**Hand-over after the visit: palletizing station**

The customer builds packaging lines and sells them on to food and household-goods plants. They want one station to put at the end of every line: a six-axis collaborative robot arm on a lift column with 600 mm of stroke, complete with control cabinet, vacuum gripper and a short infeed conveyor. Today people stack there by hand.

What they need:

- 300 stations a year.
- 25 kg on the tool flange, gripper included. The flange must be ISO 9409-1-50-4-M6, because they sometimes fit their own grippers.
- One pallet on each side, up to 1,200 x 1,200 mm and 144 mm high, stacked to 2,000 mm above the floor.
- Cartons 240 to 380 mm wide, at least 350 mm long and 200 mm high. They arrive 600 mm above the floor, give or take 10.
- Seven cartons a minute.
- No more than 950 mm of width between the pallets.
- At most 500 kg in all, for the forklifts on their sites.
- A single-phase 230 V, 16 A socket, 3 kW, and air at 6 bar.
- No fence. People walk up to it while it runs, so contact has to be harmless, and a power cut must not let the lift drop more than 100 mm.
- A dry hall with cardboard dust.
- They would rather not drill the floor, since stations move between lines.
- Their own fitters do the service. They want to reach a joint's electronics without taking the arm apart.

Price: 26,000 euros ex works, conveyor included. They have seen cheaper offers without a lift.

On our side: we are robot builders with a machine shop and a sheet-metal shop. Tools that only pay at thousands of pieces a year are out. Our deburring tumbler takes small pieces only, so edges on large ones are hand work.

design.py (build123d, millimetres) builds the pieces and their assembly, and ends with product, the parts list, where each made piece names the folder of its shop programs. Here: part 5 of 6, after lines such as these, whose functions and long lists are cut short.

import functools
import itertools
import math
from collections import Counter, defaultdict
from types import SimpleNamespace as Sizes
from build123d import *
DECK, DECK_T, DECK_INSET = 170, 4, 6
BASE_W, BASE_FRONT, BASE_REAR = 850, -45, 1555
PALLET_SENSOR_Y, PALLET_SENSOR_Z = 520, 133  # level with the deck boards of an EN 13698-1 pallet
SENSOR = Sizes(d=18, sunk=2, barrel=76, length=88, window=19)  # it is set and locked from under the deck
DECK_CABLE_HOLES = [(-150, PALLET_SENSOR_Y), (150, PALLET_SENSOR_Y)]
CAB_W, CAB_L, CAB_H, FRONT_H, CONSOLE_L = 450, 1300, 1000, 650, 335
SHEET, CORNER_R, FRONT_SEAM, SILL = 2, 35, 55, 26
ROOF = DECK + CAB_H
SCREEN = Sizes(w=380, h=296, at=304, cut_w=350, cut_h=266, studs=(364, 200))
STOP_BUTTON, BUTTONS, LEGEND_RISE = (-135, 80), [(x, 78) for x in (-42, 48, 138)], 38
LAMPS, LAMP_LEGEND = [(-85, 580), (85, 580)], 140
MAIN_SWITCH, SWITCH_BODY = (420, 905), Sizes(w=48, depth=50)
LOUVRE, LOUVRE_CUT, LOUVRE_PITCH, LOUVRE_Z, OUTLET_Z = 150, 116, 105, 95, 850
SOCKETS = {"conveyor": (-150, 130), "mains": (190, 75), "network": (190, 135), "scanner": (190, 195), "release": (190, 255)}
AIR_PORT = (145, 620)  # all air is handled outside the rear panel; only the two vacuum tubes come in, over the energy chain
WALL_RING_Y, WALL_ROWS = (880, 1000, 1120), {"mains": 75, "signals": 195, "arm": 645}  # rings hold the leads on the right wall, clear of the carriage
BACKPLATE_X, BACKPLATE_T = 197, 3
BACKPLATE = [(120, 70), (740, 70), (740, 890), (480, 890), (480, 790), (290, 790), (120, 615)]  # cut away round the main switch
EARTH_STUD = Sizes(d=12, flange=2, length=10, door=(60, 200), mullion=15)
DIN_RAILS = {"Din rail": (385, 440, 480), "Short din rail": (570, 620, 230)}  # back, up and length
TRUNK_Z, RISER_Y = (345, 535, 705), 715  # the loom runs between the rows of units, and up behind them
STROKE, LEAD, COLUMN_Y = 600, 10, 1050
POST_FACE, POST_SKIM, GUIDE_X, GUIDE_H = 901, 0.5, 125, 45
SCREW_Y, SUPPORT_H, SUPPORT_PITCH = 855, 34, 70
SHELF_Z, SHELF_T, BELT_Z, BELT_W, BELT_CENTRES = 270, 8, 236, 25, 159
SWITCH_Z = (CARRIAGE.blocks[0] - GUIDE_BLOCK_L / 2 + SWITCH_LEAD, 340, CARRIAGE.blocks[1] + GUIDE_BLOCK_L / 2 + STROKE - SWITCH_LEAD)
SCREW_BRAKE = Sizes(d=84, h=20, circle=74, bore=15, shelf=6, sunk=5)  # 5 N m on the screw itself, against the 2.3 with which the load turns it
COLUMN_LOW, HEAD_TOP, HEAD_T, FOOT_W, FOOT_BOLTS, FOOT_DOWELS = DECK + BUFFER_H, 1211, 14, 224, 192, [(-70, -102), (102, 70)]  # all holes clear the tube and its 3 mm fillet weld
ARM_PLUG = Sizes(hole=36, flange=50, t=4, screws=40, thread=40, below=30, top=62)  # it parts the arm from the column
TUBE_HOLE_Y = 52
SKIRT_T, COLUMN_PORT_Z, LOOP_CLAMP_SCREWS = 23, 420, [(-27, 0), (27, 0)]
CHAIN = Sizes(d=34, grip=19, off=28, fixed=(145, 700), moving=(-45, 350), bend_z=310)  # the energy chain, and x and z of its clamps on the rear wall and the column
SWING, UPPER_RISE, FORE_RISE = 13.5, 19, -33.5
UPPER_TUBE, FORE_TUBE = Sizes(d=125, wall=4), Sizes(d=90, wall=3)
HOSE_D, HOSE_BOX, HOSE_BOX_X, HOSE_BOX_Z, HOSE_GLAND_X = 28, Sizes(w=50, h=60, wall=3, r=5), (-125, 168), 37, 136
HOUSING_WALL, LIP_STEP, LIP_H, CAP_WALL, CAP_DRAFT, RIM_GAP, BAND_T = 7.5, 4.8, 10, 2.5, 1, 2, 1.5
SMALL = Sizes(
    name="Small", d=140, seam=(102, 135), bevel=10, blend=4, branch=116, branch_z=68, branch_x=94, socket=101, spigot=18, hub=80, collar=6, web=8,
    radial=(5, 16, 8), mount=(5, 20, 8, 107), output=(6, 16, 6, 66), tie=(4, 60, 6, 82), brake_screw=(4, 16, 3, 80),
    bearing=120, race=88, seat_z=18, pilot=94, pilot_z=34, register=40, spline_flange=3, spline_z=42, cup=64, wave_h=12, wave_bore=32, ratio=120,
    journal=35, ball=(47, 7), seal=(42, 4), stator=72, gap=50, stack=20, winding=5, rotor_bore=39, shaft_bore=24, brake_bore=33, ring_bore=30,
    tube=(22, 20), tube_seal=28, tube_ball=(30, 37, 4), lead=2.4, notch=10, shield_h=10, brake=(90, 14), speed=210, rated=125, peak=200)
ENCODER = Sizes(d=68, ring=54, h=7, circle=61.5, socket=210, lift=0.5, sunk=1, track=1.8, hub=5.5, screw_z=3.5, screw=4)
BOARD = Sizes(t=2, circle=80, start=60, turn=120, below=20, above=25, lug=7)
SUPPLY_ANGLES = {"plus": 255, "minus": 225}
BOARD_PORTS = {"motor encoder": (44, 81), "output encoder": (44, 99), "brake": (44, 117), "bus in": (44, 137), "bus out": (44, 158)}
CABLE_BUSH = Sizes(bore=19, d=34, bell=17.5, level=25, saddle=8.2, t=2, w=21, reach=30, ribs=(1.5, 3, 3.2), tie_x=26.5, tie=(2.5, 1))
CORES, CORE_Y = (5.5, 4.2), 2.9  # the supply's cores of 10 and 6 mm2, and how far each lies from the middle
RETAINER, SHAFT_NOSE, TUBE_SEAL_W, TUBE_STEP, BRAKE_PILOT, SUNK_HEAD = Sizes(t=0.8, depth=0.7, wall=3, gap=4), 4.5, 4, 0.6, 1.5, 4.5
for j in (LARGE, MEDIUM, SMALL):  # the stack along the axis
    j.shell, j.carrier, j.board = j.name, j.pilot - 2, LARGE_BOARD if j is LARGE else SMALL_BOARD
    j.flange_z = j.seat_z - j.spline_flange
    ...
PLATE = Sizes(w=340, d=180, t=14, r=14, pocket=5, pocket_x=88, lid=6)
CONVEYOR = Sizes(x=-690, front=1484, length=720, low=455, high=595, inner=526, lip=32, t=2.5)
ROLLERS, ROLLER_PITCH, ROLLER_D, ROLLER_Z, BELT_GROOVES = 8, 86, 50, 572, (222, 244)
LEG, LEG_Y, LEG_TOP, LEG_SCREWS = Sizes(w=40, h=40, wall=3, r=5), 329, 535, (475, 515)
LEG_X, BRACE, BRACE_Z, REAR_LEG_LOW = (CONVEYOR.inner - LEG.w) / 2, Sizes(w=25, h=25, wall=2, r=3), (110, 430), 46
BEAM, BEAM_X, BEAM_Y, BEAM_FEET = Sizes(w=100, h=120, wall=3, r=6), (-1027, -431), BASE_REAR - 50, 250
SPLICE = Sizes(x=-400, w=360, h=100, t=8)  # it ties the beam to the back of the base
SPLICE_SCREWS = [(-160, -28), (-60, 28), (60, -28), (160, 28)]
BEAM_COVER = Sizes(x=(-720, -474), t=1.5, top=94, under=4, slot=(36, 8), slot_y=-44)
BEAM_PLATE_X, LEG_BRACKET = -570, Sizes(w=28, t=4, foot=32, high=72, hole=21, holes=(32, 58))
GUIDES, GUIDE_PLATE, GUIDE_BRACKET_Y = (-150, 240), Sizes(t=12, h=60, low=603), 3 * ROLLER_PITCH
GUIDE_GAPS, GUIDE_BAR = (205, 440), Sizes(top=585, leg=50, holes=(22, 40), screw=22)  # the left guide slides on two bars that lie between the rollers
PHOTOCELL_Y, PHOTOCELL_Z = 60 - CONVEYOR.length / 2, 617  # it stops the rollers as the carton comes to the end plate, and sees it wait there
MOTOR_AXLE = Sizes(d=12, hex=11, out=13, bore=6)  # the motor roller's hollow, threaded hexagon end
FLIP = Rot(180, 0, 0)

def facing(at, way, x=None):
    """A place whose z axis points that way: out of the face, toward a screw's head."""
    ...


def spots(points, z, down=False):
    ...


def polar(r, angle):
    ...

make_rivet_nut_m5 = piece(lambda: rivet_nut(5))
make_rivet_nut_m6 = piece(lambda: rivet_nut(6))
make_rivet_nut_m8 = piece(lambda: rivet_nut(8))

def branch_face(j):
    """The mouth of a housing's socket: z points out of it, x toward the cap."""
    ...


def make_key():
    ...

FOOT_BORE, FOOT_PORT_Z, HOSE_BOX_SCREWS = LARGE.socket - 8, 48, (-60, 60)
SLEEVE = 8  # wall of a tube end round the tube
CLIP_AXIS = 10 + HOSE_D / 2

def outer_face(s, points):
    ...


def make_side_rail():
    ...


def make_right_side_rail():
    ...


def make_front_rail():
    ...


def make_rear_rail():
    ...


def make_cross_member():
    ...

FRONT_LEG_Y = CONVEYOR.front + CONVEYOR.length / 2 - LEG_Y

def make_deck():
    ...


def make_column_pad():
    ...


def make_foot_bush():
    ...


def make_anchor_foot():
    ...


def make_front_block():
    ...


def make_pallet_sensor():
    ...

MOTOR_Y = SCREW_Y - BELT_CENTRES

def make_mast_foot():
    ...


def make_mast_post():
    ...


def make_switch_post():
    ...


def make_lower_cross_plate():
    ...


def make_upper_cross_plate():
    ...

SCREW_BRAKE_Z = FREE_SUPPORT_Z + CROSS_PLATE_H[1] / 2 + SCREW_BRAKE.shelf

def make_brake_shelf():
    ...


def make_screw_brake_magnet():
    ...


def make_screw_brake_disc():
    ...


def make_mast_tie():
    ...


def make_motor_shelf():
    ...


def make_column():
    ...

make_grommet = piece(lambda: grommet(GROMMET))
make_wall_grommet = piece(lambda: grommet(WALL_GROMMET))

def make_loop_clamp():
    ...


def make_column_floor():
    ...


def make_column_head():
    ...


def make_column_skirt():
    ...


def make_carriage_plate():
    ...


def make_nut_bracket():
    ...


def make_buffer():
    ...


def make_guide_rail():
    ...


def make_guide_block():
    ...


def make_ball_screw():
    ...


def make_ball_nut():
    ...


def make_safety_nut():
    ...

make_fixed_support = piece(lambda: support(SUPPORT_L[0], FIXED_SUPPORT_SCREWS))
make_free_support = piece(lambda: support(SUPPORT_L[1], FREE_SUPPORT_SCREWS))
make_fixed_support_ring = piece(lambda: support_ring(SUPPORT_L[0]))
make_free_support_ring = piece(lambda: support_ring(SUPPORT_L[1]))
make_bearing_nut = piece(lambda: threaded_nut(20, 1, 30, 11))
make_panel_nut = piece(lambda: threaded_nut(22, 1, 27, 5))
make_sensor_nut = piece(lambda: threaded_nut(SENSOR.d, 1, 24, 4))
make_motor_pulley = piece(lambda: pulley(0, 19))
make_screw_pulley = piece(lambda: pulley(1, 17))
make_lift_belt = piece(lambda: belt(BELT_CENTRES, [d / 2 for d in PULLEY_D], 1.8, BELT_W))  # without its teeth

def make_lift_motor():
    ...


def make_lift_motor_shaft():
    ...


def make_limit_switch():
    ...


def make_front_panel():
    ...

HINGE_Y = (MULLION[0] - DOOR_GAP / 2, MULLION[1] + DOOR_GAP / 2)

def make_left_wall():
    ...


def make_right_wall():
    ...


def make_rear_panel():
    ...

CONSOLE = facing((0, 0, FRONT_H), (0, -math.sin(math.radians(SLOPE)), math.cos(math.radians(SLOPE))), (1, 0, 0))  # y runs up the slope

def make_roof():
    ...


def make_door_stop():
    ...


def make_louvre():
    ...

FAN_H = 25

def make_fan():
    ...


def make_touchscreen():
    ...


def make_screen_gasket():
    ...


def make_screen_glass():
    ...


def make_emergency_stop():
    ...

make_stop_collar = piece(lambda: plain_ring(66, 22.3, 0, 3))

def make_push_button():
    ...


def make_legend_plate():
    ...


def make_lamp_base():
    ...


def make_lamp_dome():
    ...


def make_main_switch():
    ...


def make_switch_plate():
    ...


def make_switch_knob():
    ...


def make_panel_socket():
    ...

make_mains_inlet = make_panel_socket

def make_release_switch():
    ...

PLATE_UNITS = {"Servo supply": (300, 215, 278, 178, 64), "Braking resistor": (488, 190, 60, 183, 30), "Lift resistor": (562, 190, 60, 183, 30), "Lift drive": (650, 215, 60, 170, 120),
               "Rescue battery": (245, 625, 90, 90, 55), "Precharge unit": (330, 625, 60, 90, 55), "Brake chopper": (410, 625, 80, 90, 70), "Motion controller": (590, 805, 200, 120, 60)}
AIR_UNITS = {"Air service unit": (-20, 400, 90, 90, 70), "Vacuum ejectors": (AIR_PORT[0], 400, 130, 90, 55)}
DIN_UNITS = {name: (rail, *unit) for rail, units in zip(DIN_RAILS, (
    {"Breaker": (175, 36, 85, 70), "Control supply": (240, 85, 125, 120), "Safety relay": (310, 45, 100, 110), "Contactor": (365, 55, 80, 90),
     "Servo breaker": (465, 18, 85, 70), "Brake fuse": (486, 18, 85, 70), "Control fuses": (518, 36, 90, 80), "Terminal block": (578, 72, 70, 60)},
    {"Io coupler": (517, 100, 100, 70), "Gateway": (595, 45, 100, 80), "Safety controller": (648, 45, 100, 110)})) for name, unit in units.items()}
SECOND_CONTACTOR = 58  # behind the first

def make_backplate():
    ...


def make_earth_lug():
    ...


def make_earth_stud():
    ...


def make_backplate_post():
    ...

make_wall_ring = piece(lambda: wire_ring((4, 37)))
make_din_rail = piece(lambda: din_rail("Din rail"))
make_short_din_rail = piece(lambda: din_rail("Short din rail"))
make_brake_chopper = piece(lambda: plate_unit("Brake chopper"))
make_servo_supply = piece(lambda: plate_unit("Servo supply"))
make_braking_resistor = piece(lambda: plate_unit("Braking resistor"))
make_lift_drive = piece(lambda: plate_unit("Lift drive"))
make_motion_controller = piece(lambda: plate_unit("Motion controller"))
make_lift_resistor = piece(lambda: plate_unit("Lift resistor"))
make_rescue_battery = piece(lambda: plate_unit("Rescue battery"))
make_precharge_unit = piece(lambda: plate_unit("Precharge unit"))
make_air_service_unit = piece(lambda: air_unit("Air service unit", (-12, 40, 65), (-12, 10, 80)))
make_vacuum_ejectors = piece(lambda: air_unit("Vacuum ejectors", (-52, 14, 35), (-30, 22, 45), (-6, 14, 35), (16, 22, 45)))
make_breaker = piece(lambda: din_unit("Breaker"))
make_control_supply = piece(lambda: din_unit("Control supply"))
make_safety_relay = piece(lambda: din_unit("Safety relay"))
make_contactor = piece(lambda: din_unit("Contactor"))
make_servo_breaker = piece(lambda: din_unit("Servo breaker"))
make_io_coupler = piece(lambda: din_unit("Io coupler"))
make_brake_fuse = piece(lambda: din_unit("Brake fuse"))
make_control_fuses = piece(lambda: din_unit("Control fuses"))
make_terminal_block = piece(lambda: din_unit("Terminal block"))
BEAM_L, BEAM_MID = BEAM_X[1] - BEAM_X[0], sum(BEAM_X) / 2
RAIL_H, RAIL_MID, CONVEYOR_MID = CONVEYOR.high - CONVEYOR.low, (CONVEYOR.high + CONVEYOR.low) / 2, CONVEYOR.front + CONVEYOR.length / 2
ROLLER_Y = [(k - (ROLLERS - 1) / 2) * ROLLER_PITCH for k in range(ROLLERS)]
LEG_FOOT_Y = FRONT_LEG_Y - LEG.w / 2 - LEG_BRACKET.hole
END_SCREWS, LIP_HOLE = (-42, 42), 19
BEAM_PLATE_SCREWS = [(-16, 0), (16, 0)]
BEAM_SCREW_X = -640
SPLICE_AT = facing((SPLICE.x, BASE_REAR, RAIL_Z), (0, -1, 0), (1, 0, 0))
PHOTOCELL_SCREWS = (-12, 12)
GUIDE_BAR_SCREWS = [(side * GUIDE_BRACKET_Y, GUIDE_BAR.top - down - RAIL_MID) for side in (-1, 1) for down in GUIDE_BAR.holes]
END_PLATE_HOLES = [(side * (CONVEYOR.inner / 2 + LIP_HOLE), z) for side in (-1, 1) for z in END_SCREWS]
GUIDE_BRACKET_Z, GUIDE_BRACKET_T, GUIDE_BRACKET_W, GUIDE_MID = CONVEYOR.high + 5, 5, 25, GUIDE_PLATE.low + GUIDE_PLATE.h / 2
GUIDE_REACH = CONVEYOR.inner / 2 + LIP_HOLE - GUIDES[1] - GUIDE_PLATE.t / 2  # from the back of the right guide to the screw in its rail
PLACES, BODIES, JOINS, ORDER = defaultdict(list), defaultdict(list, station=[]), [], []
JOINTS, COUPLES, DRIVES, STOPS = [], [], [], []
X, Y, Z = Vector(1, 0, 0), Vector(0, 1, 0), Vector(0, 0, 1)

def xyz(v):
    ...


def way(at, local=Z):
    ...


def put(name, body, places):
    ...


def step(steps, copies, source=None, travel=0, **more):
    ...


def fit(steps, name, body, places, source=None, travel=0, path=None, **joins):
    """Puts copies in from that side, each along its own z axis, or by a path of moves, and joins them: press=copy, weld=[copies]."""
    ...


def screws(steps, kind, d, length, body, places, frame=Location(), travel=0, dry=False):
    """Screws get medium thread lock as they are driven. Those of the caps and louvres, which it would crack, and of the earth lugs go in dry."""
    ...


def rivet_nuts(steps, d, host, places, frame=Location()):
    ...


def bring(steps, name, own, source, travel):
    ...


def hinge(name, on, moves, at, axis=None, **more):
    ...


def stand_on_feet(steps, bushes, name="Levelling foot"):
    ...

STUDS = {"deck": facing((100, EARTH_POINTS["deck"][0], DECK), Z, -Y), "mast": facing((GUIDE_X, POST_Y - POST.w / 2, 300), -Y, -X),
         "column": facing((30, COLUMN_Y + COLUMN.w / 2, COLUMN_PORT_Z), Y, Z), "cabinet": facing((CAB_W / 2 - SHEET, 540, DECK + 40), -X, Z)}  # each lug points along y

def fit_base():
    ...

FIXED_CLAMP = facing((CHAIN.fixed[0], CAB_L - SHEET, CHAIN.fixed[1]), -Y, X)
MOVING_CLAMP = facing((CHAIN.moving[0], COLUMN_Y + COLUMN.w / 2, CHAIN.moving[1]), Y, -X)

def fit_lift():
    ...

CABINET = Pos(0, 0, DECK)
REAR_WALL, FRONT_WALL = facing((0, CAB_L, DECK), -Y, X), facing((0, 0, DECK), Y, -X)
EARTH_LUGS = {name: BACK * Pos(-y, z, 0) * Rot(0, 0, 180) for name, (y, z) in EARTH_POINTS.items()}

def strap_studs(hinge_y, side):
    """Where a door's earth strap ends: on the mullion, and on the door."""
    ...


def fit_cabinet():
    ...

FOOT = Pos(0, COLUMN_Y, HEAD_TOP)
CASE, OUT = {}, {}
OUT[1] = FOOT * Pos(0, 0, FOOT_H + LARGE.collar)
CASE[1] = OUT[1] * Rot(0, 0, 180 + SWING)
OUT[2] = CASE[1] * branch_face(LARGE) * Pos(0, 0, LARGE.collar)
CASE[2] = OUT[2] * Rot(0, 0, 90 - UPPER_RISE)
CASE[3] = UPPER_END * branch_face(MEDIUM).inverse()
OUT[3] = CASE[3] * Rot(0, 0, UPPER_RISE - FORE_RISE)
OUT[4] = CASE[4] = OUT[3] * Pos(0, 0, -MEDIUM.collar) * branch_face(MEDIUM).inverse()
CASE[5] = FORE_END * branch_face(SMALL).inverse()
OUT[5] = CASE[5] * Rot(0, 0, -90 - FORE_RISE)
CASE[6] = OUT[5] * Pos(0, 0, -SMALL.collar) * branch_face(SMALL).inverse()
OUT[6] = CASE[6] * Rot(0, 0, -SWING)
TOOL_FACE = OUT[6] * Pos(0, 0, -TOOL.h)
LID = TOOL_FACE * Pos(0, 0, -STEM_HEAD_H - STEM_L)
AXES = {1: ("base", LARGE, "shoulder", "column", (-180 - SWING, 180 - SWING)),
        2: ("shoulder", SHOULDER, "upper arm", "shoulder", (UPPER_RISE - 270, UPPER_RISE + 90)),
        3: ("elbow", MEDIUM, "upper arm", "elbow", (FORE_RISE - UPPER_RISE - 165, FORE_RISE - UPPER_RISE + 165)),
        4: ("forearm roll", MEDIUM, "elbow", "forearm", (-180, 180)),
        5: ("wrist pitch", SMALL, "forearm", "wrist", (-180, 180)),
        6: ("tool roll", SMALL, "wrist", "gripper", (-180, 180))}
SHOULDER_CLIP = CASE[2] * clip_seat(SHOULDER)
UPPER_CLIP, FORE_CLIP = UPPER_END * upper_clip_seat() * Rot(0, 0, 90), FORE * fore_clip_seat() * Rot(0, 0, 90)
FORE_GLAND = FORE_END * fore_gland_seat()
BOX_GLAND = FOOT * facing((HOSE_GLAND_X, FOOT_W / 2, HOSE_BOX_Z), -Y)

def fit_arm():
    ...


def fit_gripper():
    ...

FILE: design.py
def fit_conveyor():
    c, s, stand, here = CONVEYOR, [], [], "station"
    beam_at = Pos(BEAM_MID, BEAM_Y, DECK - BEAM.h / 2)
    beam = fit(s, "Conveyor beam", here, beam_at)
    fit(s, "Beam cap", here, [beam_at * facing((side * BEAM_L / 2, 0, 0), X * side, Y) for side in (-1, 1)], travel=10, weld=beam)
    bushes = [beam_at * Pos(x, 0, -BEAM.h / 2) for x in (-BEAM_FEET, BEAM_FEET)]
    fit(s, "Foot bush", here, bushes, -Z, 20, weld=beam)
    stand_on_feet(s, bushes)
    legs_x, rear_y, front_legs = (c.x - LEG_X, c.x + LEG_X), CONVEYOR_MID + LEG_Y, []
    rivet_nuts(s, 6, beam, spots([(BEAM_SCREW_X, BEAM_Y)] + [(x, LEG_FOOT_Y) for x in legs_x], DECK))
    rivet_nuts(s, 8, beam, spots(SPLICE_SCREWS[:2], 0, down=True), SPLICE_AT)
    wear = beam_at * outer_face(BEAM, [(BEAM_PLATE_X - BEAM_MID, 0)])[0]
    fit(s, "Beam cover", here, wear, Z, 10)
    fit(s, "Beam plate", here, wear * Pos(0, 0, BEAM_COVER.t), travel=10)
    screws(s, "Button", 4, 10, here, spots(BEAM_PLATE_SCREWS, 3 + BEAM_COVER.t), wear)
    screws(s, "Button", 6, 12, here, [Pos(BEAM_SCREW_X, BEAM_Y, DECK + BEAM_COVER.t)])

    def bracket(steps, at, leg_copy):
        rivet_nuts(steps, 6, leg_copy, [facing((0, 0, z), X) for z in LEG_BRACKET.holes], at)
        fit(steps, "Leg bracket", here, at, Z, 10)
        screws(steps, "Button", 6, 12, here, [facing((LEG_BRACKET.t, 0, z), X) for z in LEG_BRACKET.holes] + [Pos(LEG_BRACKET.hole, 0, LEG_BRACKET.t)], at)

    for x in legs_x:
        front_legs.append(fit(s, "Front leg", here, facing((x, FRONT_LEG_Y, (DECK + LEG_TOP) / 2), -X, Z), Z, 10))
        bracket(s, Pos(x, FRONT_LEG_Y - LEG.w / 2, DECK) * Rot(0, 0, -90), front_legs[-1])
    legs = [fit(stand, "Rear leg", here, facing((legs_x[0], rear_y, (REAR_LEG_LOW + LEG_TOP) / 2), -X, Z))]
    braces = fit(stand, "Leg brace", here, [Pos(c.x, rear_y, z) for z in BRACE_Z], X, 10, weld=legs)
    legs.append(fit(stand, "Rear leg", here, facing((legs_x[1], rear_y, (REAR_LEG_LOW + LEG_TOP) / 2), -X, Z), X, 10, weld=braces))
    fit(stand, "Brace post", here, facing((c.x, rear_y, sum(BRACE_Z) / 2), -Y, Z), Y, 30, weld=braces)
    bushes = [Pos(x, rear_y, REAR_LEG_LOW) for x in legs_x]
    for at, leg_copy in zip(bushes, legs):
        fit(stand, "Foot bush", here, at, -Z, 20, weld=leg_copy)
    stand_on_feet(stand, bushes)
    rails = [facing((c.x + side * c.inner / 2, CONVEYOR_MID, RAIL_MID), X * side, Y * side) for side in (-1, 1)]
    for rail, side, front_leg, rear_leg in zip(rails, (1, -1), front_legs, legs):
        rivet_nuts(s, 6, front_leg, spots([(side * LEG_Y, z - RAIL_MID) for z in LEG_SCREWS], 0), rail)
        rivet_nuts(stand, 6, rear_leg, spots([(-side * LEG_Y, z - RAIL_MID) for z in LEG_SCREWS], 0), rail)
    tubes = []

    def roller(k, kind, source, travel):
        at, body = facing((c.x, CONVEYOR_MID + ROLLER_Y[k], ROLLER_Z), X, Y), f"roller {k + 1}"
        tubes.extend(put(kind, body, at))
        unit = put(kind + " axle", here, at) + tubes[-1:]
        step(s, unit, source, travel)
        hinge(body, here, body, at)
        return unit

    right = fit(s, "Conveyor drive rail", here, rails[1], travel=10)
    DRIVES.append({"joint": "roller 1", "by": roller(0, "Motor roller", -X, MOTOR_AXLE.out + 5), "rated": 2, "peak": 5, "speed": 720})
    fit(s, "Axle nut", here, rails[1] * Pos(ROLLER_Y[0], ROLLER_Z - RAIL_MID, c.t), travel=35)
    sides = [fit(s, "Conveyor rail", here, rails[0], travel=10), right]
    screws(s, "Button", 6, 12, here, [rail * Pos(side * LEG_Y, z - RAIL_MID, c.t) for rail, side in zip(rails, (1, -1)) for z in LEG_SCREWS])
    bring(s, "rear stand", stand, Y, 70)
    screws(s, "Button", 6, 12, here, [rail * Pos(side * LEG_Y, z - RAIL_MID, c.t) for rail, side in zip(rails, (-1, 1)) for z in LEG_SCREWS])
    end = facing((c.x, c.front, RAIL_MID), -Y, X)
    for k, rail in enumerate(sides):
        rivet_nuts(s, 5, rail, spots(END_PLATE_HOLES[2 * k:2 * k + 2], 0), end)
    fit(s, "End plate", here, end, travel=10)
    screws(s, "Button", 5, 12, here, spots(END_PLATE_HOLES, 3), end)
    for k in range(1, ROLLERS):
        roller(k, "Roller", Z, 60)
    screws(s, "Button", 8, 16, here, [rail * Pos(y, ROLLER_Z - RAIL_MID, c.t) for k, rail in enumerate(rails) for y in ROLLER_Y[k:]])
    for k, y in enumerate(ROLLER_Y[:-1]):
        round_belt = put("Roller belt", here, facing((c.x + BELT_GROOVES[k % 2] - 1.8, CONVEYOR_MID + y, ROLLER_Z), X, -Z))
        step(s, round_belt, in_place="wound")  # an endless belt, stretched over two rollers as they go in
        COUPLES.append({"follows": f"roller {k + 2}", "drive": f"roller {k + 1}", "between": [tubes[k + 1], tubes[k]], "belt": round_belt[0]})
    t, ys = GUIDE_BRACKET_T, (CONVEYOR_MID - GUIDE_BRACKET_Y, CONVEYOR_MID + GUIDE_BRACKET_Y)
    sliding = [Pos(c.x + GUIDES[0] - GUIDE_PLATE.t / 2, y, GUIDE_BAR.top) * Rot(0, 0, 180) for y in ys]
    datum = [Pos(c.x + GUIDES[1] + GUIDE_PLATE.t / 2, y, GUIDE_BRACKET_Z) for y in ys]
    fit(s, "Guide bar", here, [Pos(c.x - c.inner / 2, y, GUIDE_BAR.top) * FLIP for y in ys], Z, 70)
    screws(s, "Button", 5, 8, here, spots(GUIDE_BAR_SCREWS, c.t), rails[0])
    fit(s, "Long guide bracket", here, sliding, travel=20)
    screws(s, "Button", 5, 20, here, [at * Pos(GUIDE_BAR.screw, 0, t) for at in sliding])
    for name, z in (("Washer M5", -t), ("Nut M5", -t - 1)):
        fit(s, name, here, [at * Pos(GUIDE_BAR.screw, 0, z) * FLIP for at in sliding], travel=40)
    on_lip = [at * Pos(GUIDE_REACH, 0, c.high - GUIDE_BRACKET_Z) for at in datum]
    rivet_nuts(s, 5, right, on_lip)
    fit(s, "Bracket spacer", here, on_lip, travel=10)
    fit(s, "Short guide bracket", here, datum, travel=10)
    screws(s, "Button", 5, 16, here, [at * Pos(GUIDE_REACH, 0, t) for at in datum])
    for x, seats in zip(GUIDES, (sliding, datum)):
        fit(s, "Carton guide", here, facing((c.x + x - GUIDE_PLATE.t / 2, CONVEYOR_MID, GUIDE_MID), X, Y), Z, 70)
        screws(s, "Button", 5, 16, here, [at * facing((t, 0, GUIDE_MID - at.position.Z), X) for at in seats])
    eye = rails[1] * facing((PHOTOCELL_Y, RAIL_H / 2, LIP_HOLE), Y, X)
    fit(s, "Photocell", here, eye, travel=10)
    screws(s, "Button", 4, 6, here, spots([(y, 0) for y in PHOTOCELL_SCREWS], 3), eye)
    bring(ORDER, "conveyor", s, -X, 60)
    bracket(ORDER, Pos(legs_x[1] + LEG.w / 2, FRONT_LEG_Y, DECK), front_legs[1])
    fit(ORDER, "Splice plate", here, SPLICE_AT, Y, 20)
    heads = [SPLICE_AT * at for at in spots(SPLICE_SCREWS, -SPLICE.t, down=True)]
    fit(ORDER, "Washer M8", here, heads, travel=10)
    screws(ORDER, "Cap", 8, 25, here, [at * Pos(0, 0, 1.6) for at in heads])


# ================================================================ cables, hose and air tubes
def route(d, finish, *stops, radius=None):
    """A cable along the line through stops (body, point), its corners rounded."""
    radius, points = radius or 3.4 * d, [Vector(p) for _, p in stops]
    legs = [b - a for a, b in zip(points, points[1:])]
    halves = [0] + [math.tan(math.radians(a.get_angle(b)) / 2) for a, b in zip(legs, legs[1:])] + [0]
    through = [[stops[0][0], points[0], legs[0]]]
    for k in range(1, len(points) - 1):
        a, b, body = legs[k - 1], legs[k], stops[k][0]
        cut = halves[k] * min(radius, a.length / max(halves[k - 1] + halves[k], 1e-6), b.length / max(halves[k] + halves[k + 1], 1e-6))
        if cut < 1:
            through.append([body, points[k], a.normalized() + b.normalized()])
            continue
        through += [[body, points[k] - a.normalized() * cut, a], [body, points[k] + b.normalized() * cut, b]]
    through.append([stops[-1][0], points[-1], legs[-1]])
    through = [stop for k, stop in enumerate(through) if k == len(through) - 1 or (stop[1] - through[k + 1][1]).length > 0.8]
    return {"d": d, "finish": finish, "through": [[body, [round(c, 2) for c in p], xyz(to.normalized())] for body, p, to in through]}


def on(frame, body, *points):
    return [(body, (frame * Pos(*p)).position) for p in points]


def fixed(*points):
    return [("station", p) for p in points]


def gap_r(j):
    return max((j.carrier / 2 + j.d / 2 - HOUSING_WALL) / 2, j.board.d / 2 + 6.5)


def over_board(n, *points):
    """Stops given as radius, angle on the board and height over it."""
    _, j, body, _, _ = AXES[n]
    return on(CASE[n], body, *[(*polar(r, angle + BOARD.turn), j.board_z + BOARD.t + z) for r, angle, z in points])


def from_port(n, port, turn=0):
    r, angle = BOARD_PORTS[port]
    return over_board(n, (r, angle + turn, 0), (r, angle + turn, 22))


def down_the_bore(n, u, v, rise):
    _, j, body, turning, _ = AXES[n]
    return on(CASE[n], body, (u, v, j.board_z + BOARD.t + rise)) + on(CASE[n], turning, (u, v, j.encoder_z)) + on(OUT[n], turning, (u, v, 0), (u, v, -j.web - 6))


def down_the_gap(n, y_top, y_low, rise, dz=0):
    _, j, body, _, _ = AXES[n]
    x = lambda y: math.sqrt(gap_r(j) ** 2 - y * y)
    return on(CASE[n], body, (x(y_top), y_top, j.board_z + BOARD.t + rise), (x(y_top), y_top, j.encoder_z), (x(y_low), y_low, j.branch_z + dz))


def over_saddle(n, core, v):
    """A core of the supply from its terminal over the bush's saddle, and down the bore; in the wrist it leaves the middle to the vacuum tubes."""
    _, j, body, _, _ = AXES[n]
    d, u = CORES[n > 3], 6.5 if j is SMALL else 4.5
    (x, y), rise, end = polar(j.board.supply_r, SUPPLY_ANGLES[core] + BOARD.turn), CABLE_BUSH.saddle + d / 2, CABLE_BUSH.reach + 2
    top = j.board_z + BOARD.t
    return on(CASE[n], body, (x, y, top + BOARD.lug), (end, math.copysign((CABLE_BUSH.w - d + 1) / 2, v), top + rise)) + down_the_bore(n, u, v, rise)


def arm_cables():
    """The supply's lugs lie flat, two on one terminal, so that the current for the next joints crosses no board."""
    out = []
    for core, finish, dy, (u, v) in (("plus", "red plastic", -14, (6.5, CORE_Y)), ("minus", "black plastic", 0, (6.5, -CORE_Y)), ("bus", "#7a3fa0 plastic", 28, (-6.5, 0))):
        bus = core == "bus"
        angle, rise = (212, 22) if bus else (SUPPLY_ANGLES[core], BOARD.lug)
        port = lambda n, side: from_port(n, "bus " + side) if bus else over_board(n, (AXES[n][1].board.supply_r, angle, rise))
        bore = lambda n, side: port(n, side) + down_the_bore(n, u, v, rise) if bus else over_saddle(n, core, v)
        gap = lambda n, side: port(n, side) + (over_board(n, (56, 180, rise)) if bus else []) + down_the_gap(n, polar(gap_r(AXES[n][1]), angle + BOARD.turn)[1], v, rise, u)
        mouth = lambda n: on(CASE[n] * branch_face(AXES[n][1]), AXES[n][2], (u, -v, 40))
        pin = lambda z: on(FOOT * Rot(0, 0, 180 + SWING), "column", (u, v, z))
        socket_side = pin(-ARM_PLUG.below) + pin(-ARM_PLUG.below - 40) + column_port(v, 0.9 * u, 1)
        chain = loom(terminal("Terminal block", dy, 1), lead(lift_loop(v, 0.9 * u, socket_side)), not bus)
        for k, stops in enumerate((chain, pin(ARM_PLUG.top) + bore(1, "in")[::-1], gap(1, "out") + bore(2, "in")[::-1], gap(2, "out") + mouth(2) + mouth(3) + gap(3, "in")[::-1],
                                   bore(3, "out") + gap(4, "in")[::-1], bore(4, "out") + mouth(5) + gap(5, "in")[::-1], bore(5, "out") + gap(6, "in")[::-1])):
            out.append(route(4 if bus else CORES[k > 4], finish, *stops))
    for n, (_, j, body, _, _) in AXES.items():
        level, rim = lambda z: z - j.board_z - BOARD.t, j.board.d / 2 + 5
        coil, rise, notch = j.stator / 2 - 4 - j.lead / 2, j.board.d / 2 + 2 + 1.5 * j.lead, 180 - BOARD.turn
        for k, finish in zip((-1, 0, 1), ("orange plastic", "yellow plastic", "brown plastic")):
            x, y, beside = j.board.phase_x, k * j.board.bridge[1], lambda r: notch + math.degrees(1.05 * k * j.lead / r)
            lug, past = math.degrees(math.atan2(y, x)), j.brake[0] / 2 + 2 * j.lead + 6
            out.append(route(j.lead, finish, *over_board(n, (coil, beside(coil), level(j.rear_z - 2)), (past, beside(past) + 2, level(j.brake_z + 2 * j.lead)),
                                                         (rise, (notch + lug) / 2, level(j.encoder_z - 6 + 1.5 * k * j.lead)), (rise + j.lead, lug + 8, BOARD.lug), (math.hypot(x, y), lug, BOARD.lug))))
        for turn in (-1.3, 1.3):
            angle, z = BOARD_PORTS["brake"][1] + turn, level(j.encoder_z - 5)
            out.append(route(1.5, "blue plastic", *over_board(n, (j.brake[0] / 2, angle, z), (rim + 3, angle, z), (rim + 3, angle, 22)), *from_port(n, "brake", turn)[::-1]))
        for k, port in enumerate(("motor encoder", "output encoder")):
            z, socket_at = level(j.head_z + (k + 0.5) * ENCODER.h), ENCODER.socket - BOARD.turn
            out.append(route(1.8, "grey plastic", *over_board(n, (ENCODER.d / 2 + 3, socket_at, z), (rim + 2, socket_at + 6 * k - 3, z), (rim + 2, BOARD_PORTS[port][1], 22)), *from_port(n, port)[::-1]))
    return out


FLOOR_RUN = (560, 200)  # y and z of the way across the cabinet's floor
LANES = {True: itertools.cycle([(depth, dz) for depth in (12, 21, 30) for dz in (-10, 0, 10)]),
         False: itertools.cycle([(depth, dz) for depth in (45, 52, 59, 66) for dz in (-12, -6, 0, 6, 12)])}


def lead(stops, y=None, trunk=None):
    """One end of a wire of the loom: from its device to that trunk at y, or else to the riser."""
    return Sizes(stops=stops, y=y, trunk=trunk, direct=False)


def terminal(name, dy=0, row=0):
    """A terminal in the lower (row 0) or upper face of a unit on the backplate."""
    if name in PLATE_UNITS:
        y, z, _, h, depth = PLATE_UNITS[name]
    else:
        rail, y, _, h, depth = DIN_UNITS[name]
        z, depth = DIN_RAILS[rail][1], 0.7 * depth
    z += (row - 0.5) * h
    return Sizes(stops=fixed((BACKPLATE_X - min(depth - 8, 45), y + dy, DECK + z)), y=y + dy, trunk=min(TRUNK_Z, key=lambda t: abs(t - z)), direct=True)


def loom(a, b, power=False):
    """The stops of a wire between two ends, along the trunks and the riser in the next lane of its kind."""
    depth, dz = next(LANES[power])
    x, riser, halves = BACKPLATE_X - depth, RISER_Y + dz, []
    for end in (a, b):
        stops = end.stops + ([] if end.direct else fixed((x, end.y or riser, Vector(end.stops[-1][1]).Z)))
        if end.trunk:
            stops += fixed(*[(x, y, DECK + end.trunk + dz) for y in ([end.y] if a.trunk == b.trunk else [end.y, riser])])
        halves.append(stops)
    return halves[0] + halves[1][::-1]


def energy_chain(dx=0, dy=0, beyond=0):
    """The middle line of the lift's chain, or a line beside it, from the clamp on the column to that on the rear wall."""
    (a, b), shift = ((clamp * Pos(0, beyond - 1, CHAIN.off)).position for clamp in (MOVING_CLAMP, FIXED_CLAMP)), Vector(dx, dy)
    start, end = Vector(a.X, a.Y, CHAIN.bend_z) + shift, Vector(b.X, b.Y, CHAIN.bend_z) - shift
    middle, half = (start + end) / 2, (start - end) / 2
    corner = lambda turn: middle + (half * math.cos(turn) - Z * half.length * math.sin(turn)) / math.cos(math.pi / 12)
    bend = [("column" if k < 3 else "station", corner(math.pi * (k + 0.5) / 6)) for k in range(6)]
    return [("column", a + shift), *bend, ("station", b - shift)]


def column_port(dx, dy, port):
    """Down inside the column, and out through its lower (port 0) or upper grommet."""
    x, z, inside = CHAIN.moving[0] + dx, COLUMN_PORT_Z + 40 * port + dy, COLUMN_Y + 20 + 20 * port - dy
    return [("column", p) for p in ((x, inside, 900 - 340 * port), (x, inside, z), (x, energy_chain(dx, dy)[0][1].Y, z))]


def along_wall(row, dx=0, dz=0):
    """Forward past the mast, through that row of rings on the right wall."""
    x, z = CAB_W / 2 - SHEET - 20 + dx, DECK + WALL_ROWS[row] + dz
    return fixed((x, WALL_RING_Y[-1] + 30, z), (x, WALL_RING_Y[0] - 15, z), (x - 15, WALL_RING_Y[0] - 50, z), (x - 15, BACKPLATE[1][0] + 20, z))


def lift_loop(dx, dy, start):
    """From stops on the column through the energy chain, and on along the right wall."""
    chain, wall = energy_chain(dx, dy, 20), along_wall("arm", dy, 2 * dx)
    return start + chain + fixed((chain[-1][1].X, chain[-1][1].Y, wall[0][1][2])) + wall


def from_socket(name, dz=0, dx=0):
    """From a socket or the switch of the rear panel forward past the mast."""
    x, z = SOCKETS[name][0], DECK + SOCKETS[name][1] + dz
    if x < 0:
        return fixed((x, CAB_L + 10, z), (x, 1200, z), (-186, 1100, z), (-186, 740, z))
    row, lane = ("mains", 0) if name == "mains" else ("signals", (SOCKETS[name][1] - WALL_ROWS["signals"]) / 6)
    return fixed((x + dx, CAB_L + (-45 if name == "release" else 10), z), (x + dx, 1230, z)) + along_wall(row, dx, dz + lane)


def from_ejectors(dx, dz=0):
    """From the ejectors' top up the rear panel, and in through its grommet."""
    x, z, _, h, depth = AIR_UNITS["Vacuum ejectors"]
    y, port = CAB_L + depth / 2 + dz, DECK + AIR_PORT[1] + dz
    return fixed((x + dx, y, DECK + z + h / 2), (x + dx, y, port), (x + dx, CAB_L - SHEET - CHAIN.off - dz, port))


def air_lines():
    out = []
    for side, finish in ((-1, "#e02020 plastic"), (1, "#1b4fc4 plastic")):
        y, port = 4.4 * side, TOOL_FACE * Pos(0, 0, -32)
        supply = from_ejectors(-y) + (column_port(y, 0, 0) + energy_chain(y, 0, 20))[::-1]
        out.append(route(8, finish, *supply, *on(FOOT, "column", (y, TUBE_HOLE_Y, -60), (y, TUBE_HOLE_Y, FOOT_PORT_Z), (y, FOOT_W / 2 + 28, FOOT_PORT_Z),
                                                 (y + 40, FOOT_W / 2 + 28, HOSE_BOX_Z + y), (HOSE_GLAND_X, FOOT_W / 2 + 28, HOSE_BOX_Z + y), (HOSE_GLAND_X, FOOT_W / 2 - 8, HOSE_BOX_Z + y))))
        wrist = on(FORE_GLAND, "forearm", (0, y, 20), (0, y, -FORE_TUBE.d / 2 - SLEEVE))
        for n in (5, 6):
            wrist += down_the_gap(n, y, y, 26)[::-1] + down_the_bore(n, 0, y, 26)
        end = LID * Pos(side * PLATE.pocket_x, 0, 0)
        out.append(route(8, finish, *wrist, *on(port, "gripper", (-3 * side, y, 30), (-3 * side, y, -3), (side * 62, 0, -3), (side * PLATE.pocket_x, 0, -70)), *on(end, "gripper", (0, 0, 8)), radius=27))
    out.append(route(10, "#1b4fc4 plastic", *fixed(*[(x + side * w / 2, CAB_L + 30, DECK + z) for side, (x, z, w, _, _) in zip((1, -1), AIR_UNITS.values())])))
    return out


def hose():
    """The corrugated conduit that carries both vacuum tubes from the hose box to the wrist. Its loop at the elbow reaches with the elbow folded and the forearm rolled to either end."""
    def held(at, body, along, *points):
        return [[body, (at * Pos(*p)).position, way(at, along)] for p in points]

    free = lambda body, *points: [[body, Vector(p), None] for p in points]
    clip = lambda at, body, side: held(at, body, Y * side, (0, -16 * side, CLIP_AXIS), (0, 16 * side, CLIP_AXIS))
    stops = [*held(BOX_GLAND, "column", Z, (0, 0, 23)), *free("column", (165, 1050, 1226), (222, 930, 1240), (232, 800, 1212), (190, 668, 1188), (90, 635, 1222)),
             *free("shoulder", (-7, 700, 1303), (-96, 790, 1415), (-175, 862, 1540)), *clip(SHOULDER_CLIP, "upper arm", -1), *clip(UPPER_CLIP, "upper arm", 1),
             *free("upper arm", (-375, 1885, 1895), (-320, 2010, 1970)), *free("elbow", (-225, 2100, 2045), (-160, 2140, 2015), (-135, 2145, 1940), (-225, 2080, 1800)),
             *clip(FORE_CLIP, "forearm", -1), *held(FORE_GLAND, "forearm", -X, (150, 0, CLIP_AXIS), (23, 0, CLIP_AXIS))]
    for before, stop, after in zip(stops, stops[1:], stops[2:]):
        stop[2] = stop[2] or ((stop[1] - before[1]).normalized() + (after[1] - stop[1]).normalized()).normalized()
    return {"d": HOSE_D, "finish": "black rubber", "through": [[body, [round(c, 2) for c in p], xyz(to)] for body, p, to in stops]}

def cabinet_cables():
    """The red, black, orange and earth leads are single cores; all others are sheathed cables with two cores or more."""
    console, out = CABINET * CONSOLE, []
    mains, low, safety, signal, earth = "black rubber", "blue plastic", "yellow plastic", "grey plastic", "#a8c020 plastic"
    link = lambda d, finish, a, b: out.append(route(d, finish, *loom(a, b, finish not in (low, safety, signal))))
    behind = lambda at, depth: on(at, "station", (0, 0, -depth), (0, 0, -depth - 40))
    button = lambda at, depth=30: lead(behind(console * Pos(*at), depth), 135, TRUNK_Z[1])
    screen = lambda x: lead(behind(console * Pos(x, SCREEN.at), 45), 300, TRUNK_Z[2])
    switch = lambda dy: lead(fixed((CAB_W / 2 - SHEET - SWITCH_BODY.depth, MAIN_SWITCH[0] + dy, DECK + MAIN_SWITCH[1]), (90, MAIN_SWITCH[0] + dy, DECK + MAIN_SWITCH[1]), (90, MAIN_SWITCH[0] + dy, 990)), MAIN_SWITCH[0] + dy, TRUNK_Z[2])
    over_floor = lambda stops, k: lead(stops + fixed(*[(x, FLOOR_RUN[0] + 6 * k, FLOOR_RUN[1]) for x in (Vector(stops[-1][1]).X, 110)]))
    pole = lambda n, k, row: terminal("Contactor", n * SECOND_CONTACTOR + 13 * k - 20, row)
    release = lambda dz, dx: lead(from_socket("release", dz, dx))
    on_stud = lambda at, body, *then: on(at * Pos(0, 0, EARTH_STUD.flange), body, (0, 22, 2.5), (0, 45, 2.5), *then)
    to_lug = lambda name, rise: on(EARTH_LUGS[name], "station", *[(0, 45, rise)] * (rise > 0), (0, 45, 2.5), (0, 22, 2.5))
    lift_switches = [over_floor(fixed((-162, POST_FACE - 34, z), (-162, 835, z), (-168 - 5 * k, 700, z), (-168 - 5 * k, 660, FLOOR_RUN[1])), 2 + k) for k, z in enumerate(SWITCH_Z)]

    # mains and earth
    link(9, mains, lead(from_socket("mains", 1.5)), switch(12))
    link(8, mains, switch(-12), terminal("Breaker", 0, 1))
    for k, end in enumerate((terminal("Servo supply", -50, 1), terminal("Control supply"), terminal("Lift drive", -22, 1))):
        link(7, mains, terminal("Breaker", 9 * k - 9), end)
    lane = (BACKPLATE_X - 30, RISER_Y + 15)
    from_column = on_stud(STUDS["column"], "column") + [("column", (CHAIN.moving[0] + 4.2, energy_chain(4.2, -6.2)[0][1].Y, COLUMN_PORT_Z - 20))]
    for name, rise, stops in (("mains", 45, from_socket("mains", -3.5)), ("cabinet", 0, on_stud(STUDS["cabinet"], "station")), ("deck", 0, on_stud(STUDS["deck"], "station")),
                              ("mast", 60, on_stud(STUDS["mast"], "station", (0, 75, 45))),
                              ("column", 30, lift_loop(4.2, -6.2, from_column) + fixed((*lane, DECK + WALL_ROWS["arm"]), (*lane, DECK + 47)))):
        out.append(route(4, earth, *stops, *to_lug(name, rise)))
    for y, side, door_body in zip(HINGE_Y, (-1, 1), ("front door", "rear door")):
        a, b = (on_stud(at, body, (0, 85, 40)) for at, body in zip(strap_studs(y, side), ("station", door_body)))
        out.append(route(4, earth, *a, *b[::-1]))

    # the arm's supply, its release line and the motor roller: each through its fuse and a pole of both contactors
    link(5.5, "red plastic", terminal("Servo supply", 70, 1), terminal("Servo breaker"))
    link(3, "orange plastic", terminal("Servo supply", 85, 1), terminal("Brake fuse"))
    link(6, low, terminal("Control supply", 10, 1), terminal("Control fuses", -12, 1))
    for k, (d, finish, fuse, load) in enumerate(((5.5, "red plastic", "Servo breaker", terminal("Precharge unit", -18)), (3, "orange plastic", "Brake fuse", release(3, -3)),
                                                 (5, low, "Control fuses", over_floor(from_socket("conveyor", -2.7), 0)))):
        for a, b in ((terminal(fuse, 0, 1), pole(0, k, 1)), (pole(0, k, 0), pole(1, k, 0)), (pole(1, k, 1), load)):
            link(d, finish, a, b)
    link(5.5, "red plastic", terminal("Precharge unit", 18), terminal("Terminal block", -28, 1))
    link(3, "black plastic", terminal("Precharge unit", 0), terminal("Terminal block", -7, 1))
    link(5.5, "black plastic", terminal("Servo supply", 100, 1), terminal("Terminal block", 8))
    for dy, finish in ((-8, "red plastic"), (0, "black plastic")):  # the chopper stays on the arm's side of the contactors
        link(5.5, finish, terminal("Terminal block", dy), terminal("Brake chopper", dy - 15))
        link(5.5, "white plastic", terminal("Brake chopper", dy + 25), terminal("Braking resistor", dy, 1))
    link(7, "white plastic", terminal("Lift drive", 22, 1), terminal("Lift resistor", 0, 1))

    # the key switch gives the release line to the contactors or to the battery, which the brake fuse keeps charged
    link(3, "orange plastic", terminal("Brake fuse", 5, 1), terminal("Rescue battery", -20))
    link(3, "black plastic", terminal("Rescue battery", 0), terminal("Terminal block", 6, 1))
    link(3, "orange plastic", terminal("Rescue battery", 20), release(-3, -3))
    link(3, "orange plastic", release(3, 3), terminal("Terminal block", 12, 1))

    # 24 V
    fan = lead(on(FRONT_WALL, "station", (0, LOUVRE_Z, SHEET + FAN_H), (0, LOUVRE_Z, 70)), 135, TRUNK_Z[0])
    for k, end in enumerate((terminal("Safety relay", -6), terminal("Lift drive", -12, 1), fan)):
        link(4, low, terminal("Control fuses", 8 * k - 12), end)
    for k, end in enumerate((terminal("Motion controller", -70), terminal("Safety controller", -16), terminal("Io coupler", 44), terminal("Gateway"), screen(60))):
        link(4, low, terminal("Control fuses", 4 + 3 * k, 1), end)

    # stop circuit: into the relay the stop button, reset and the safety controller; out of it the stop signal at once, and the rest after the delay
    brake = lambda x: lead(fixed((x, SCREW_Y - SCREW_BRAKE.d / 2 + 1, SCREW_BRAKE_Z + 13), (x, 770, SCREW_BRAKE_Z + 13)))
    for k, end in enumerate((button(STOP_BUTTON, 42), button(BUTTONS[0]), terminal("Safety controller", -6), terminal("Motion controller", -50))):
        link(4, safety, terminal("Safety relay", 10 * k - 15, 1), end)
    for k, end in enumerate((pole(0, 3, 0), pole(1, 3, 0), terminal("Lift drive", -4, 1), terminal("Safety controller", -18, 1))):
        link(4, safety, terminal("Safety relay", 6 * k), end)
    link(5, safety, terminal("Safety controller", 4), lead(from_socket("scanner")))
    link(4, safety, terminal("Safety controller", 19), lift_switches[1])
    # the screw's brake on the safety controller's own undelayed output; into it the screw's speed, the motor's speed and the key switch
    for k, end in enumerate((brake(-4), brake(4), terminal("Lift drive", 12, 1), release(-3, 3))):
        link(4, safety, terminal("Safety controller", 7 * k - 3, 1), end)

    # signals
    link(4, signal, terminal("Safety controller", 12), terminal("Terminal block", 20, 1))
    for dy, end in ((-30, screen(30)), (-10, terminal("Io coupler", 30, 1)), (10, terminal("Safety controller", -10, 1)), (40, terminal("Gateway", -10, 1)), (60, terminal("Lift drive", 4, 1))):
        link(4, signal, terminal("Motion controller", dy), end)
    link(5, signal, terminal("Gateway", 10, 1), lead(from_socket("network")))
    ejectors = lead(from_ejectors(0, 8) + fixed((AIR_PORT[0], 1230, DECK + AIR_PORT[1] + 8)) + along_wall("arm", 0, -14))
    pallets = [fixed((math.copysign(BASE_W / 2 - SENSOR.sunk - SENSOR.length, x), y, PALLET_SENSOR_Z), (x, y, PALLET_SENSOR_Z), (x, y, FLOOR_RUN[1])) for x, y in DECK_CABLE_HOLES]
    for k, end in enumerate((*map(button, BUTTONS[1:]), ejectors, terminal("Precharge unit", 9), *lift_switches[::2], over_floor(pallets[0], 5), lead(pallets[1]),
                             over_floor(from_socket("conveyor", 2.7), 1))):
        link(4, signal, terminal("Io coupler", 7 * k - 25), end)
    for k, (x, y) in enumerate(LAMPS):
        link(4, signal, terminal("Io coupler", 8 * k, 1), lead(behind(Pos(x, y, ROOF), 30), 460, TRUNK_Z[2]))
    for d, finish, dy, z in ((8, mains, 14, SHELF_Z + 150), (5, signal, -14, SHELF_Z + 128)):
        y, _, _, _, depth = PLATE_UNITS["Lift drive"]
        out.append(route(d, finish, *fixed((BACKPLATE_X - depth, y + dy, 460), (45 + dy / 2, y + dy - 30, 500), (25, 560, 500), (0, 560, z), (0, MOTOR_Y - 56, z))))

    x, z, rail, eye, axle = SOCKETS["conveyor"][0], DECK + SOCKETS["conveyor"][1], CONVEYOR.x + CONVEYOR.inner / 2, CONVEYOR_MID + PHOTOCELL_Y, CONVEYOR_MID + ROLLER_Y[0]
    trail = lambda k: fixed((x, CAB_L + 12, z), (x, 1370, z), (-230, 1470 + 14 * k, 180), (-340, 1570 + 20 * k, 178), (rail + 50, 1660, 300 + 30 * k))
    out.append(route(5, mains, *trail(0), *fixed((rail + 50, CONVEYOR_MID - 60, 560), (rail + 50, eye + 90, 614), (rail + 50, eye, 614), (rail + LIP_HOLE + 9, eye, 614)), radius=60))
    out.append(route(5, mains, *trail(1), *fixed((rail - 110, 1700, 440), (rail - 250, 1640, 300), (rail - 130, 1600, 290), (rail + 50, 1600, 430), (rail + 50, axle, ROLLER_Z - 40),
                                                (rail + 50, axle, ROLLER_Z), (rail + MOTOR_AXLE.out + 5, axle, ROLLER_Z), (CONVEYOR.x + 200, axle, ROLLER_Z)), radius=70))
    return out


def copies(name, part):
    return [at * part for at in PLACES[name]]


def threads(make):
    make()
    return [{"male": cut.kind == "male", "d": cut.d, "pitch": cut.pitch, "from": xyz(at.position), "to": xyz((at * Pos(0, 0, -cut.depth)).position)}
            for cut in make.cuts if cut.kind in ("male", "tapped") for at in cut.places]


def made(material, finish, *names, **more):
    return {name: {"folder": name.lower().replace(" ", "_"), "material": material, "finish": finish, **more} for name in names}


def bought(name, what, finish, grams, material="steel", **more):
    listed = threads(globals()["make_" + name.lower().replace(" ", "_")])
    return {name: {"bought": what, "finish": finish, "material": material, "grams": grams, **({"threads": listed} if listed else {}), **more}}


def fasteners():
    standard = {"Cap": "ISO4762", "Button": "ISO7380", "Flat": "ISO10642", "Set": "ISO4026"}
    listed = {name: {"bought": f"{standard[name.split()[0]]} {name.split()[2].rstrip(',')}", **({"finish": "blackened steel"} if name[0] != "B" else {})} for name in PLACES if " screw M" in name}
    return listed | {name: {"bought": "ISO2338 " + name.split()[1]} for name in PLACES if name.startswith("Dowel")}


def shell_pieces(n):
    return {**made("aluminium A356", SILVER, f"{n} housing"), **made("PC-ABS", "black plastic", f"{n} cap"), **made("aluminium 6061-T6", "aluminium", f"{n} heat sink"),
            **made("silicone", "#b4b6b8 plastic", f"{n} band"), **made("PET", "black plastic", f"{n} cap disc"),
            **bought(f"{n} cap seal", f"self-adhesive L profile of EPDM sponge, cut to the {n.lower()} cap's rim", "black rubber", 6, "foam"),
            **bought(f"{n} wall pad", f"thermal pad 16 x 3, silicone with a film face, 5 W/mK, self-adhesive, cut to the {n.lower()} heat sink", "#7f9fc0 plastic", 7, "silicone")}


def joint_pieces(j, gear, motor, ball, brake, grams):
    n, ratio = j.name, j.ratio
    reducer = f"strain wave reducer size {gear}, ratio {ratio}, with crossed roller output bearing {j.bearing} mm"
    motor, ball, brake = f"frameless servo motor {j.stator} mm, 48 V {motor}", f"ball bearing {ball}-2Z", f"spring-applied brake 48 V, {brake} N m"
    return {
        **shell_pieces(n),
        **made("aluminium 7075-T6", "aluminium", f"{n} output flange"), **made("aluminium 6061-T6", "aluminium", f"{n} carrier", f"{n} shield", f"{n} bearing sleeve"),
        **made("alloy steel 42CrMo4", "steel", f"{n} rotor shaft"), **made("stainless steel 304", "stainless steel", f"{n} cable tube"),
        **bought(f"{n} outer ring", reducer, "steel", grams[0]), **bought(f"{n} inner ring", reducer, "steel", grams[1]), **bought(f"{n} circular spline", reducer, "blackened steel", grams[2]),
        **bought(f"{n} flexspline", reducer, "steel", grams[3]), **bought(f"{n} wave generator", reducer, "brass", grams[4]),
        **bought(f"{n} stator", motor, "copper", grams[5]), **bought(f"{n} rotor", motor, "blackened steel", grams[6]),
        **bought(f"{n} brake magnet", brake, "zinc steel", grams[7]), **bought(f"{n} brake disc", brake, "blackened steel", grams[8]),
        **bought(f"{n} bearing outer", ball, "steel", grams[9]), **bought(f"{n} bearing inner", ball, "steel", grams[10]),
        **bought(f"{n} wave spring", f"wave spring washer for a {j.ball[0]} mm bearing", "blackened steel", 4, "spring steel"),
        **bought(f"{n} shaft seal", f"shaft lip seal {j.journal} x {j.seal[0]}, NBR", "black rubber", 10, "rubber NBR"),
        **bought(f"{n} tube seal", f"shaft lip seal {j.tube[0]} x {j.tube_seal} x {TUBE_SEAL_W}, NBR", "black rubber", 3, "rubber NBR"),
        **bought(f"{n} bearing retaining ring", f"light snap ring for a {j.journal} mm shaft", "blackened steel", j.journal // 16, "spring steel", flexible=True),
        **bought(f"{n} generator retaining ring", f"light snap ring for a {j.wave_bore} mm shaft", "blackened steel", j.wave_bore // 15, "spring steel", flexible=True),
        **bought(f"{n} dust seal", f"axial lip seal {j.bearing + 2} mm, NBR", "black rubber", 8, "rubber NBR"),
        **bought(f"{n} motor encoder ring", f"magnetic ring of an absolute encoder, on a set screw hub bored {j.ring_bore}", "blackened steel", 25),
        **bought(f"{n} output encoder ring", f"magnetic ring of an absolute encoder, on a {j.tube_ball[0]} mm set screw hub bored {j.tube[0] - TUBE_STEP}", "blackened steel", 35)}


def shield_fit(j):
    """The shield's pilot slides into the carrier's bore with 0.04 of play at least."""
    land, z = j.carrier / 2 - 3, j.rear_z + 1.5
    bore, pilot = [j.stator / 2, 0, z], [j.stator / 2 - 0.02, 0, z]
    return {f"{j.name} {name}": {"general": "ISO 2768-mK", "datums": [[land, 0, j.shield_z], at], "features": [{"at": at, "size": size}]}
            for name, at, size in (("carrier", bore, "H7"), ("shield", pilot, "h7"))}


SILVER, GREY, BLACK, GRAPHITE = "#b9bbbd paint", "#bdbfbc paint", "#121315 paint", "#1c1d20 paint"

if __name__ == "__main__":
    fit_base()
    fit_lift()
    fit_cabinet()
    fit_arm()
    fit_gripper()
    fit_conveyor()
    assembly = Compound(children=[
        *copies("Side rail", make_side_rail()),  # Side rail
        *copies("Front rail", make_front_rail()),  # Front rail
        *copies("Rear rail", make_rear_rail()),  # Rear rail
        *copies("Right side rail", make_right_side_rail()),  # Right side rail
        *copies("Cross member", make_cross_member()),  # Cross member
        *copies("Foot bush", make_foot_bush()),  # Foot bush
        *copies("Deck", make_deck()),  # Deck
        *copies("Column pad", make_column_pad()),  # Column pad
        *copies("Anchor foot", make_anchor_foot()),  # Anchor foot
        *copies("Rivet nut M8", make_rivet_nut_m8()),  # Rivet nut M8
        *copies("Rivet nut M6", make_rivet_nut_m6()),  # Rivet nut M6
        *copies("Earth stud", make_earth_stud()),  # Earth stud
        *copies("Front block", make_front_block()),  # Front block
        *copies("Pallet sensor", make_pallet_sensor()),  # Pallet sensor
        *copies("Sensor nut", make_sensor_nut()),  # Sensor nut
        *copies("Grommet", make_grommet()),  # Grommet
        *copies("Mast foot", make_mast_foot()),  # Mast foot
        *copies("Switch post", make_switch_post()),  # Switch post
        *copies("Mast post", make_mast_post()),  # Mast post
        *copies("Lower cross plate", make_lower_cross_plate()),  # Lower cross plate
        *copies("Mast tie", make_mast_tie()),  # Mast tie
        *copies("Upper cross plate", make_upper_cross_plate()),  # Upper cross plate
        *copies("Brake shelf", make_brake_shelf()),  # Brake shelf
        *copies("Motor shelf", make_motor_shelf()),  # Motor shelf
        *copies("Guide rail", make_guide_rail()),  # Guide rail
        *copies("Guide block", make_guide_block()),  # Guide block
        *copies("Limit switch", make_limit_switch()),  # Limit switch
        *copies("Ball screw", make_ball_screw()),  # Ball screw
        *copies("Ball nut", make_ball_nut()),  # Ball nut
        *copies("Safety nut", make_safety_nut()),  # Safety nut
        *copies("Nut bracket", make_nut_bracket()),  # Nut bracket
        *copies("Buffer", make_buffer()),  # Buffer
        *copies("Fixed support ring", make_fixed_support_ring()),  # Fixed support ring
        *copies("Fixed support", make_fixed_support()),  # Fixed support
        *copies("Free support ring", make_free_support_ring()),  # Free support ring
        *copies("Free support", make_free_support()),  # Free support
        *copies("Bearing nut", make_bearing_nut()),  # Bearing nut
        *copies("Screw pulley", make_screw_pulley()),  # Screw pulley
        *copies("Key", make_key()),  # Key
        *copies("Screw brake disc", make_screw_brake_disc()),  # Screw brake disc
        *copies("Screw brake magnet", make_screw_brake_magnet()),  # Screw brake magnet
        *copies("Column", make_column()),  # Column
        *copies("Column floor", make_column_floor()),  # Column floor
        *copies("Column head", make_column_head()),  # Column head
        *copies("Column skirt", make_column_skirt()),  # Column skirt
        *copies("Carriage plate", make_carriage_plate()),  # Carriage plate
        *copies("Loop clamp", make_loop_clamp()),  # Loop clamp
        *copies("Lift motor", make_lift_motor()),  # Lift motor
        *copies("Lift motor shaft", make_lift_motor_shaft()),  # Lift motor shaft
        *copies("Motor pulley", make_motor_pulley()),  # Motor pulley
        *copies("Lift belt", make_lift_belt()),  # Lift belt
        *copies("Right wall", make_right_wall()),  # Right wall
        *copies("Backplate post", make_backplate_post()),  # Backplate post
        *copies("Front panel", make_front_panel()),  # Front panel
        *copies("Rear panel", make_rear_panel()),  # Rear panel
        *copies("Left wall", make_left_wall()),  # Left wall
        *copies("Door stop", make_door_stop()),  # Door stop
        *copies("Roof", make_roof()),  # Roof
        *copies("Touchscreen", make_touchscreen()),  # Touchscreen
        *copies("Screen gasket", make_screen_gasket()),  # Screen gasket
        *copies("Screen glass", make_screen_glass()),  # Screen glass
        *copies("Stop collar", make_stop_collar()),  # Stop collar
        *copies("Emergency stop", make_emergency_stop()),  # Emergency stop
        *copies("Panel nut", make_panel_nut()),  # Panel nut
        *copies("Push button", make_push_button()),  # Push button
        *copies("Legend plate", make_legend_plate()),  # Legend plate
        *copies("Lamp base", make_lamp_base()),  # Lamp base
        *copies("Lamp dome", make_lamp_dome()),  # Lamp dome
        *copies("Main switch", make_main_switch()),  # Main switch
        *copies("Switch plate", make_switch_plate()),  # Switch plate
        *copies("Switch knob", make_switch_knob()),  # Switch knob
        *copies("Panel socket", make_panel_socket()),  # Panel socket
        *copies("Mains inlet", make_mains_inlet()),  # Mains inlet
        *copies("Release switch", make_release_switch()),  # Release switch
        *copies("Wall grommet", make_wall_grommet()),  # Wall grommet
        *copies("Wall ring", make_wall_ring()),  # Wall ring
        *copies("Louvre", make_louvre()),  # Louvre
        *copies("Fan", make_fan()),  # Fan
        *copies("Backplate", make_backplate()),  # Backplate
        *copies("Rivet nut M5", make_rivet_nut_m5()),  # Rivet nut M5
        *copies("Servo supply", make_servo_supply()),  # Servo supply
        *copies("Brake chopper", make_brake_chopper()),  # Brake chopper
        *copies("Braking resistor", make_braking_resistor()),  # Braking resistor
        *copies("Lift resistor", make_lift_resistor()),  # Lift resistor
        *copies("Rescue battery", make_rescue_battery()),  # Rescue battery
        *copies("Precharge unit", make_precharge_unit()),  # Precharge unit
        *copies("Lift drive", make_lift_drive()),  # Lift drive
        *copies("Motion controller", make_motion_controller()),  # Motion controller
        *copies("Air service unit", make_air_service_unit()),  # Air service unit
        *copies("Vacuum ejectors", make_vacuum_ejectors()),  # Vacuum ejectors
        *copies("Earth lug", make_earth_lug()),  # Earth lug
        *copies("Din rail", make_din_rail()),  # Din rail
        *copies("Short din rail", make_short_din_rail()),  # Short din rail
        *copies("Breaker", make_breaker()),  # Breaker
        *copies("Control supply", make_control_supply()),  # Control supply
        *copies("Safety relay", make_safety_relay()),  # Safety relay
        *copies("Contactor", make_contactor()),  # Contactor
        *copies("Servo breaker", make_servo_breaker()),  # Servo breaker
        *copies("Brake fuse", make_brake_fuse()),  # Brake fuse
        *copies("Control fuses", make_control_fuses()),  # Control fuses
        *copies("Terminal block", make_terminal_block()),  # Terminal block
        *copies("Io coupler", make_io_coupler()),  # Io coupler
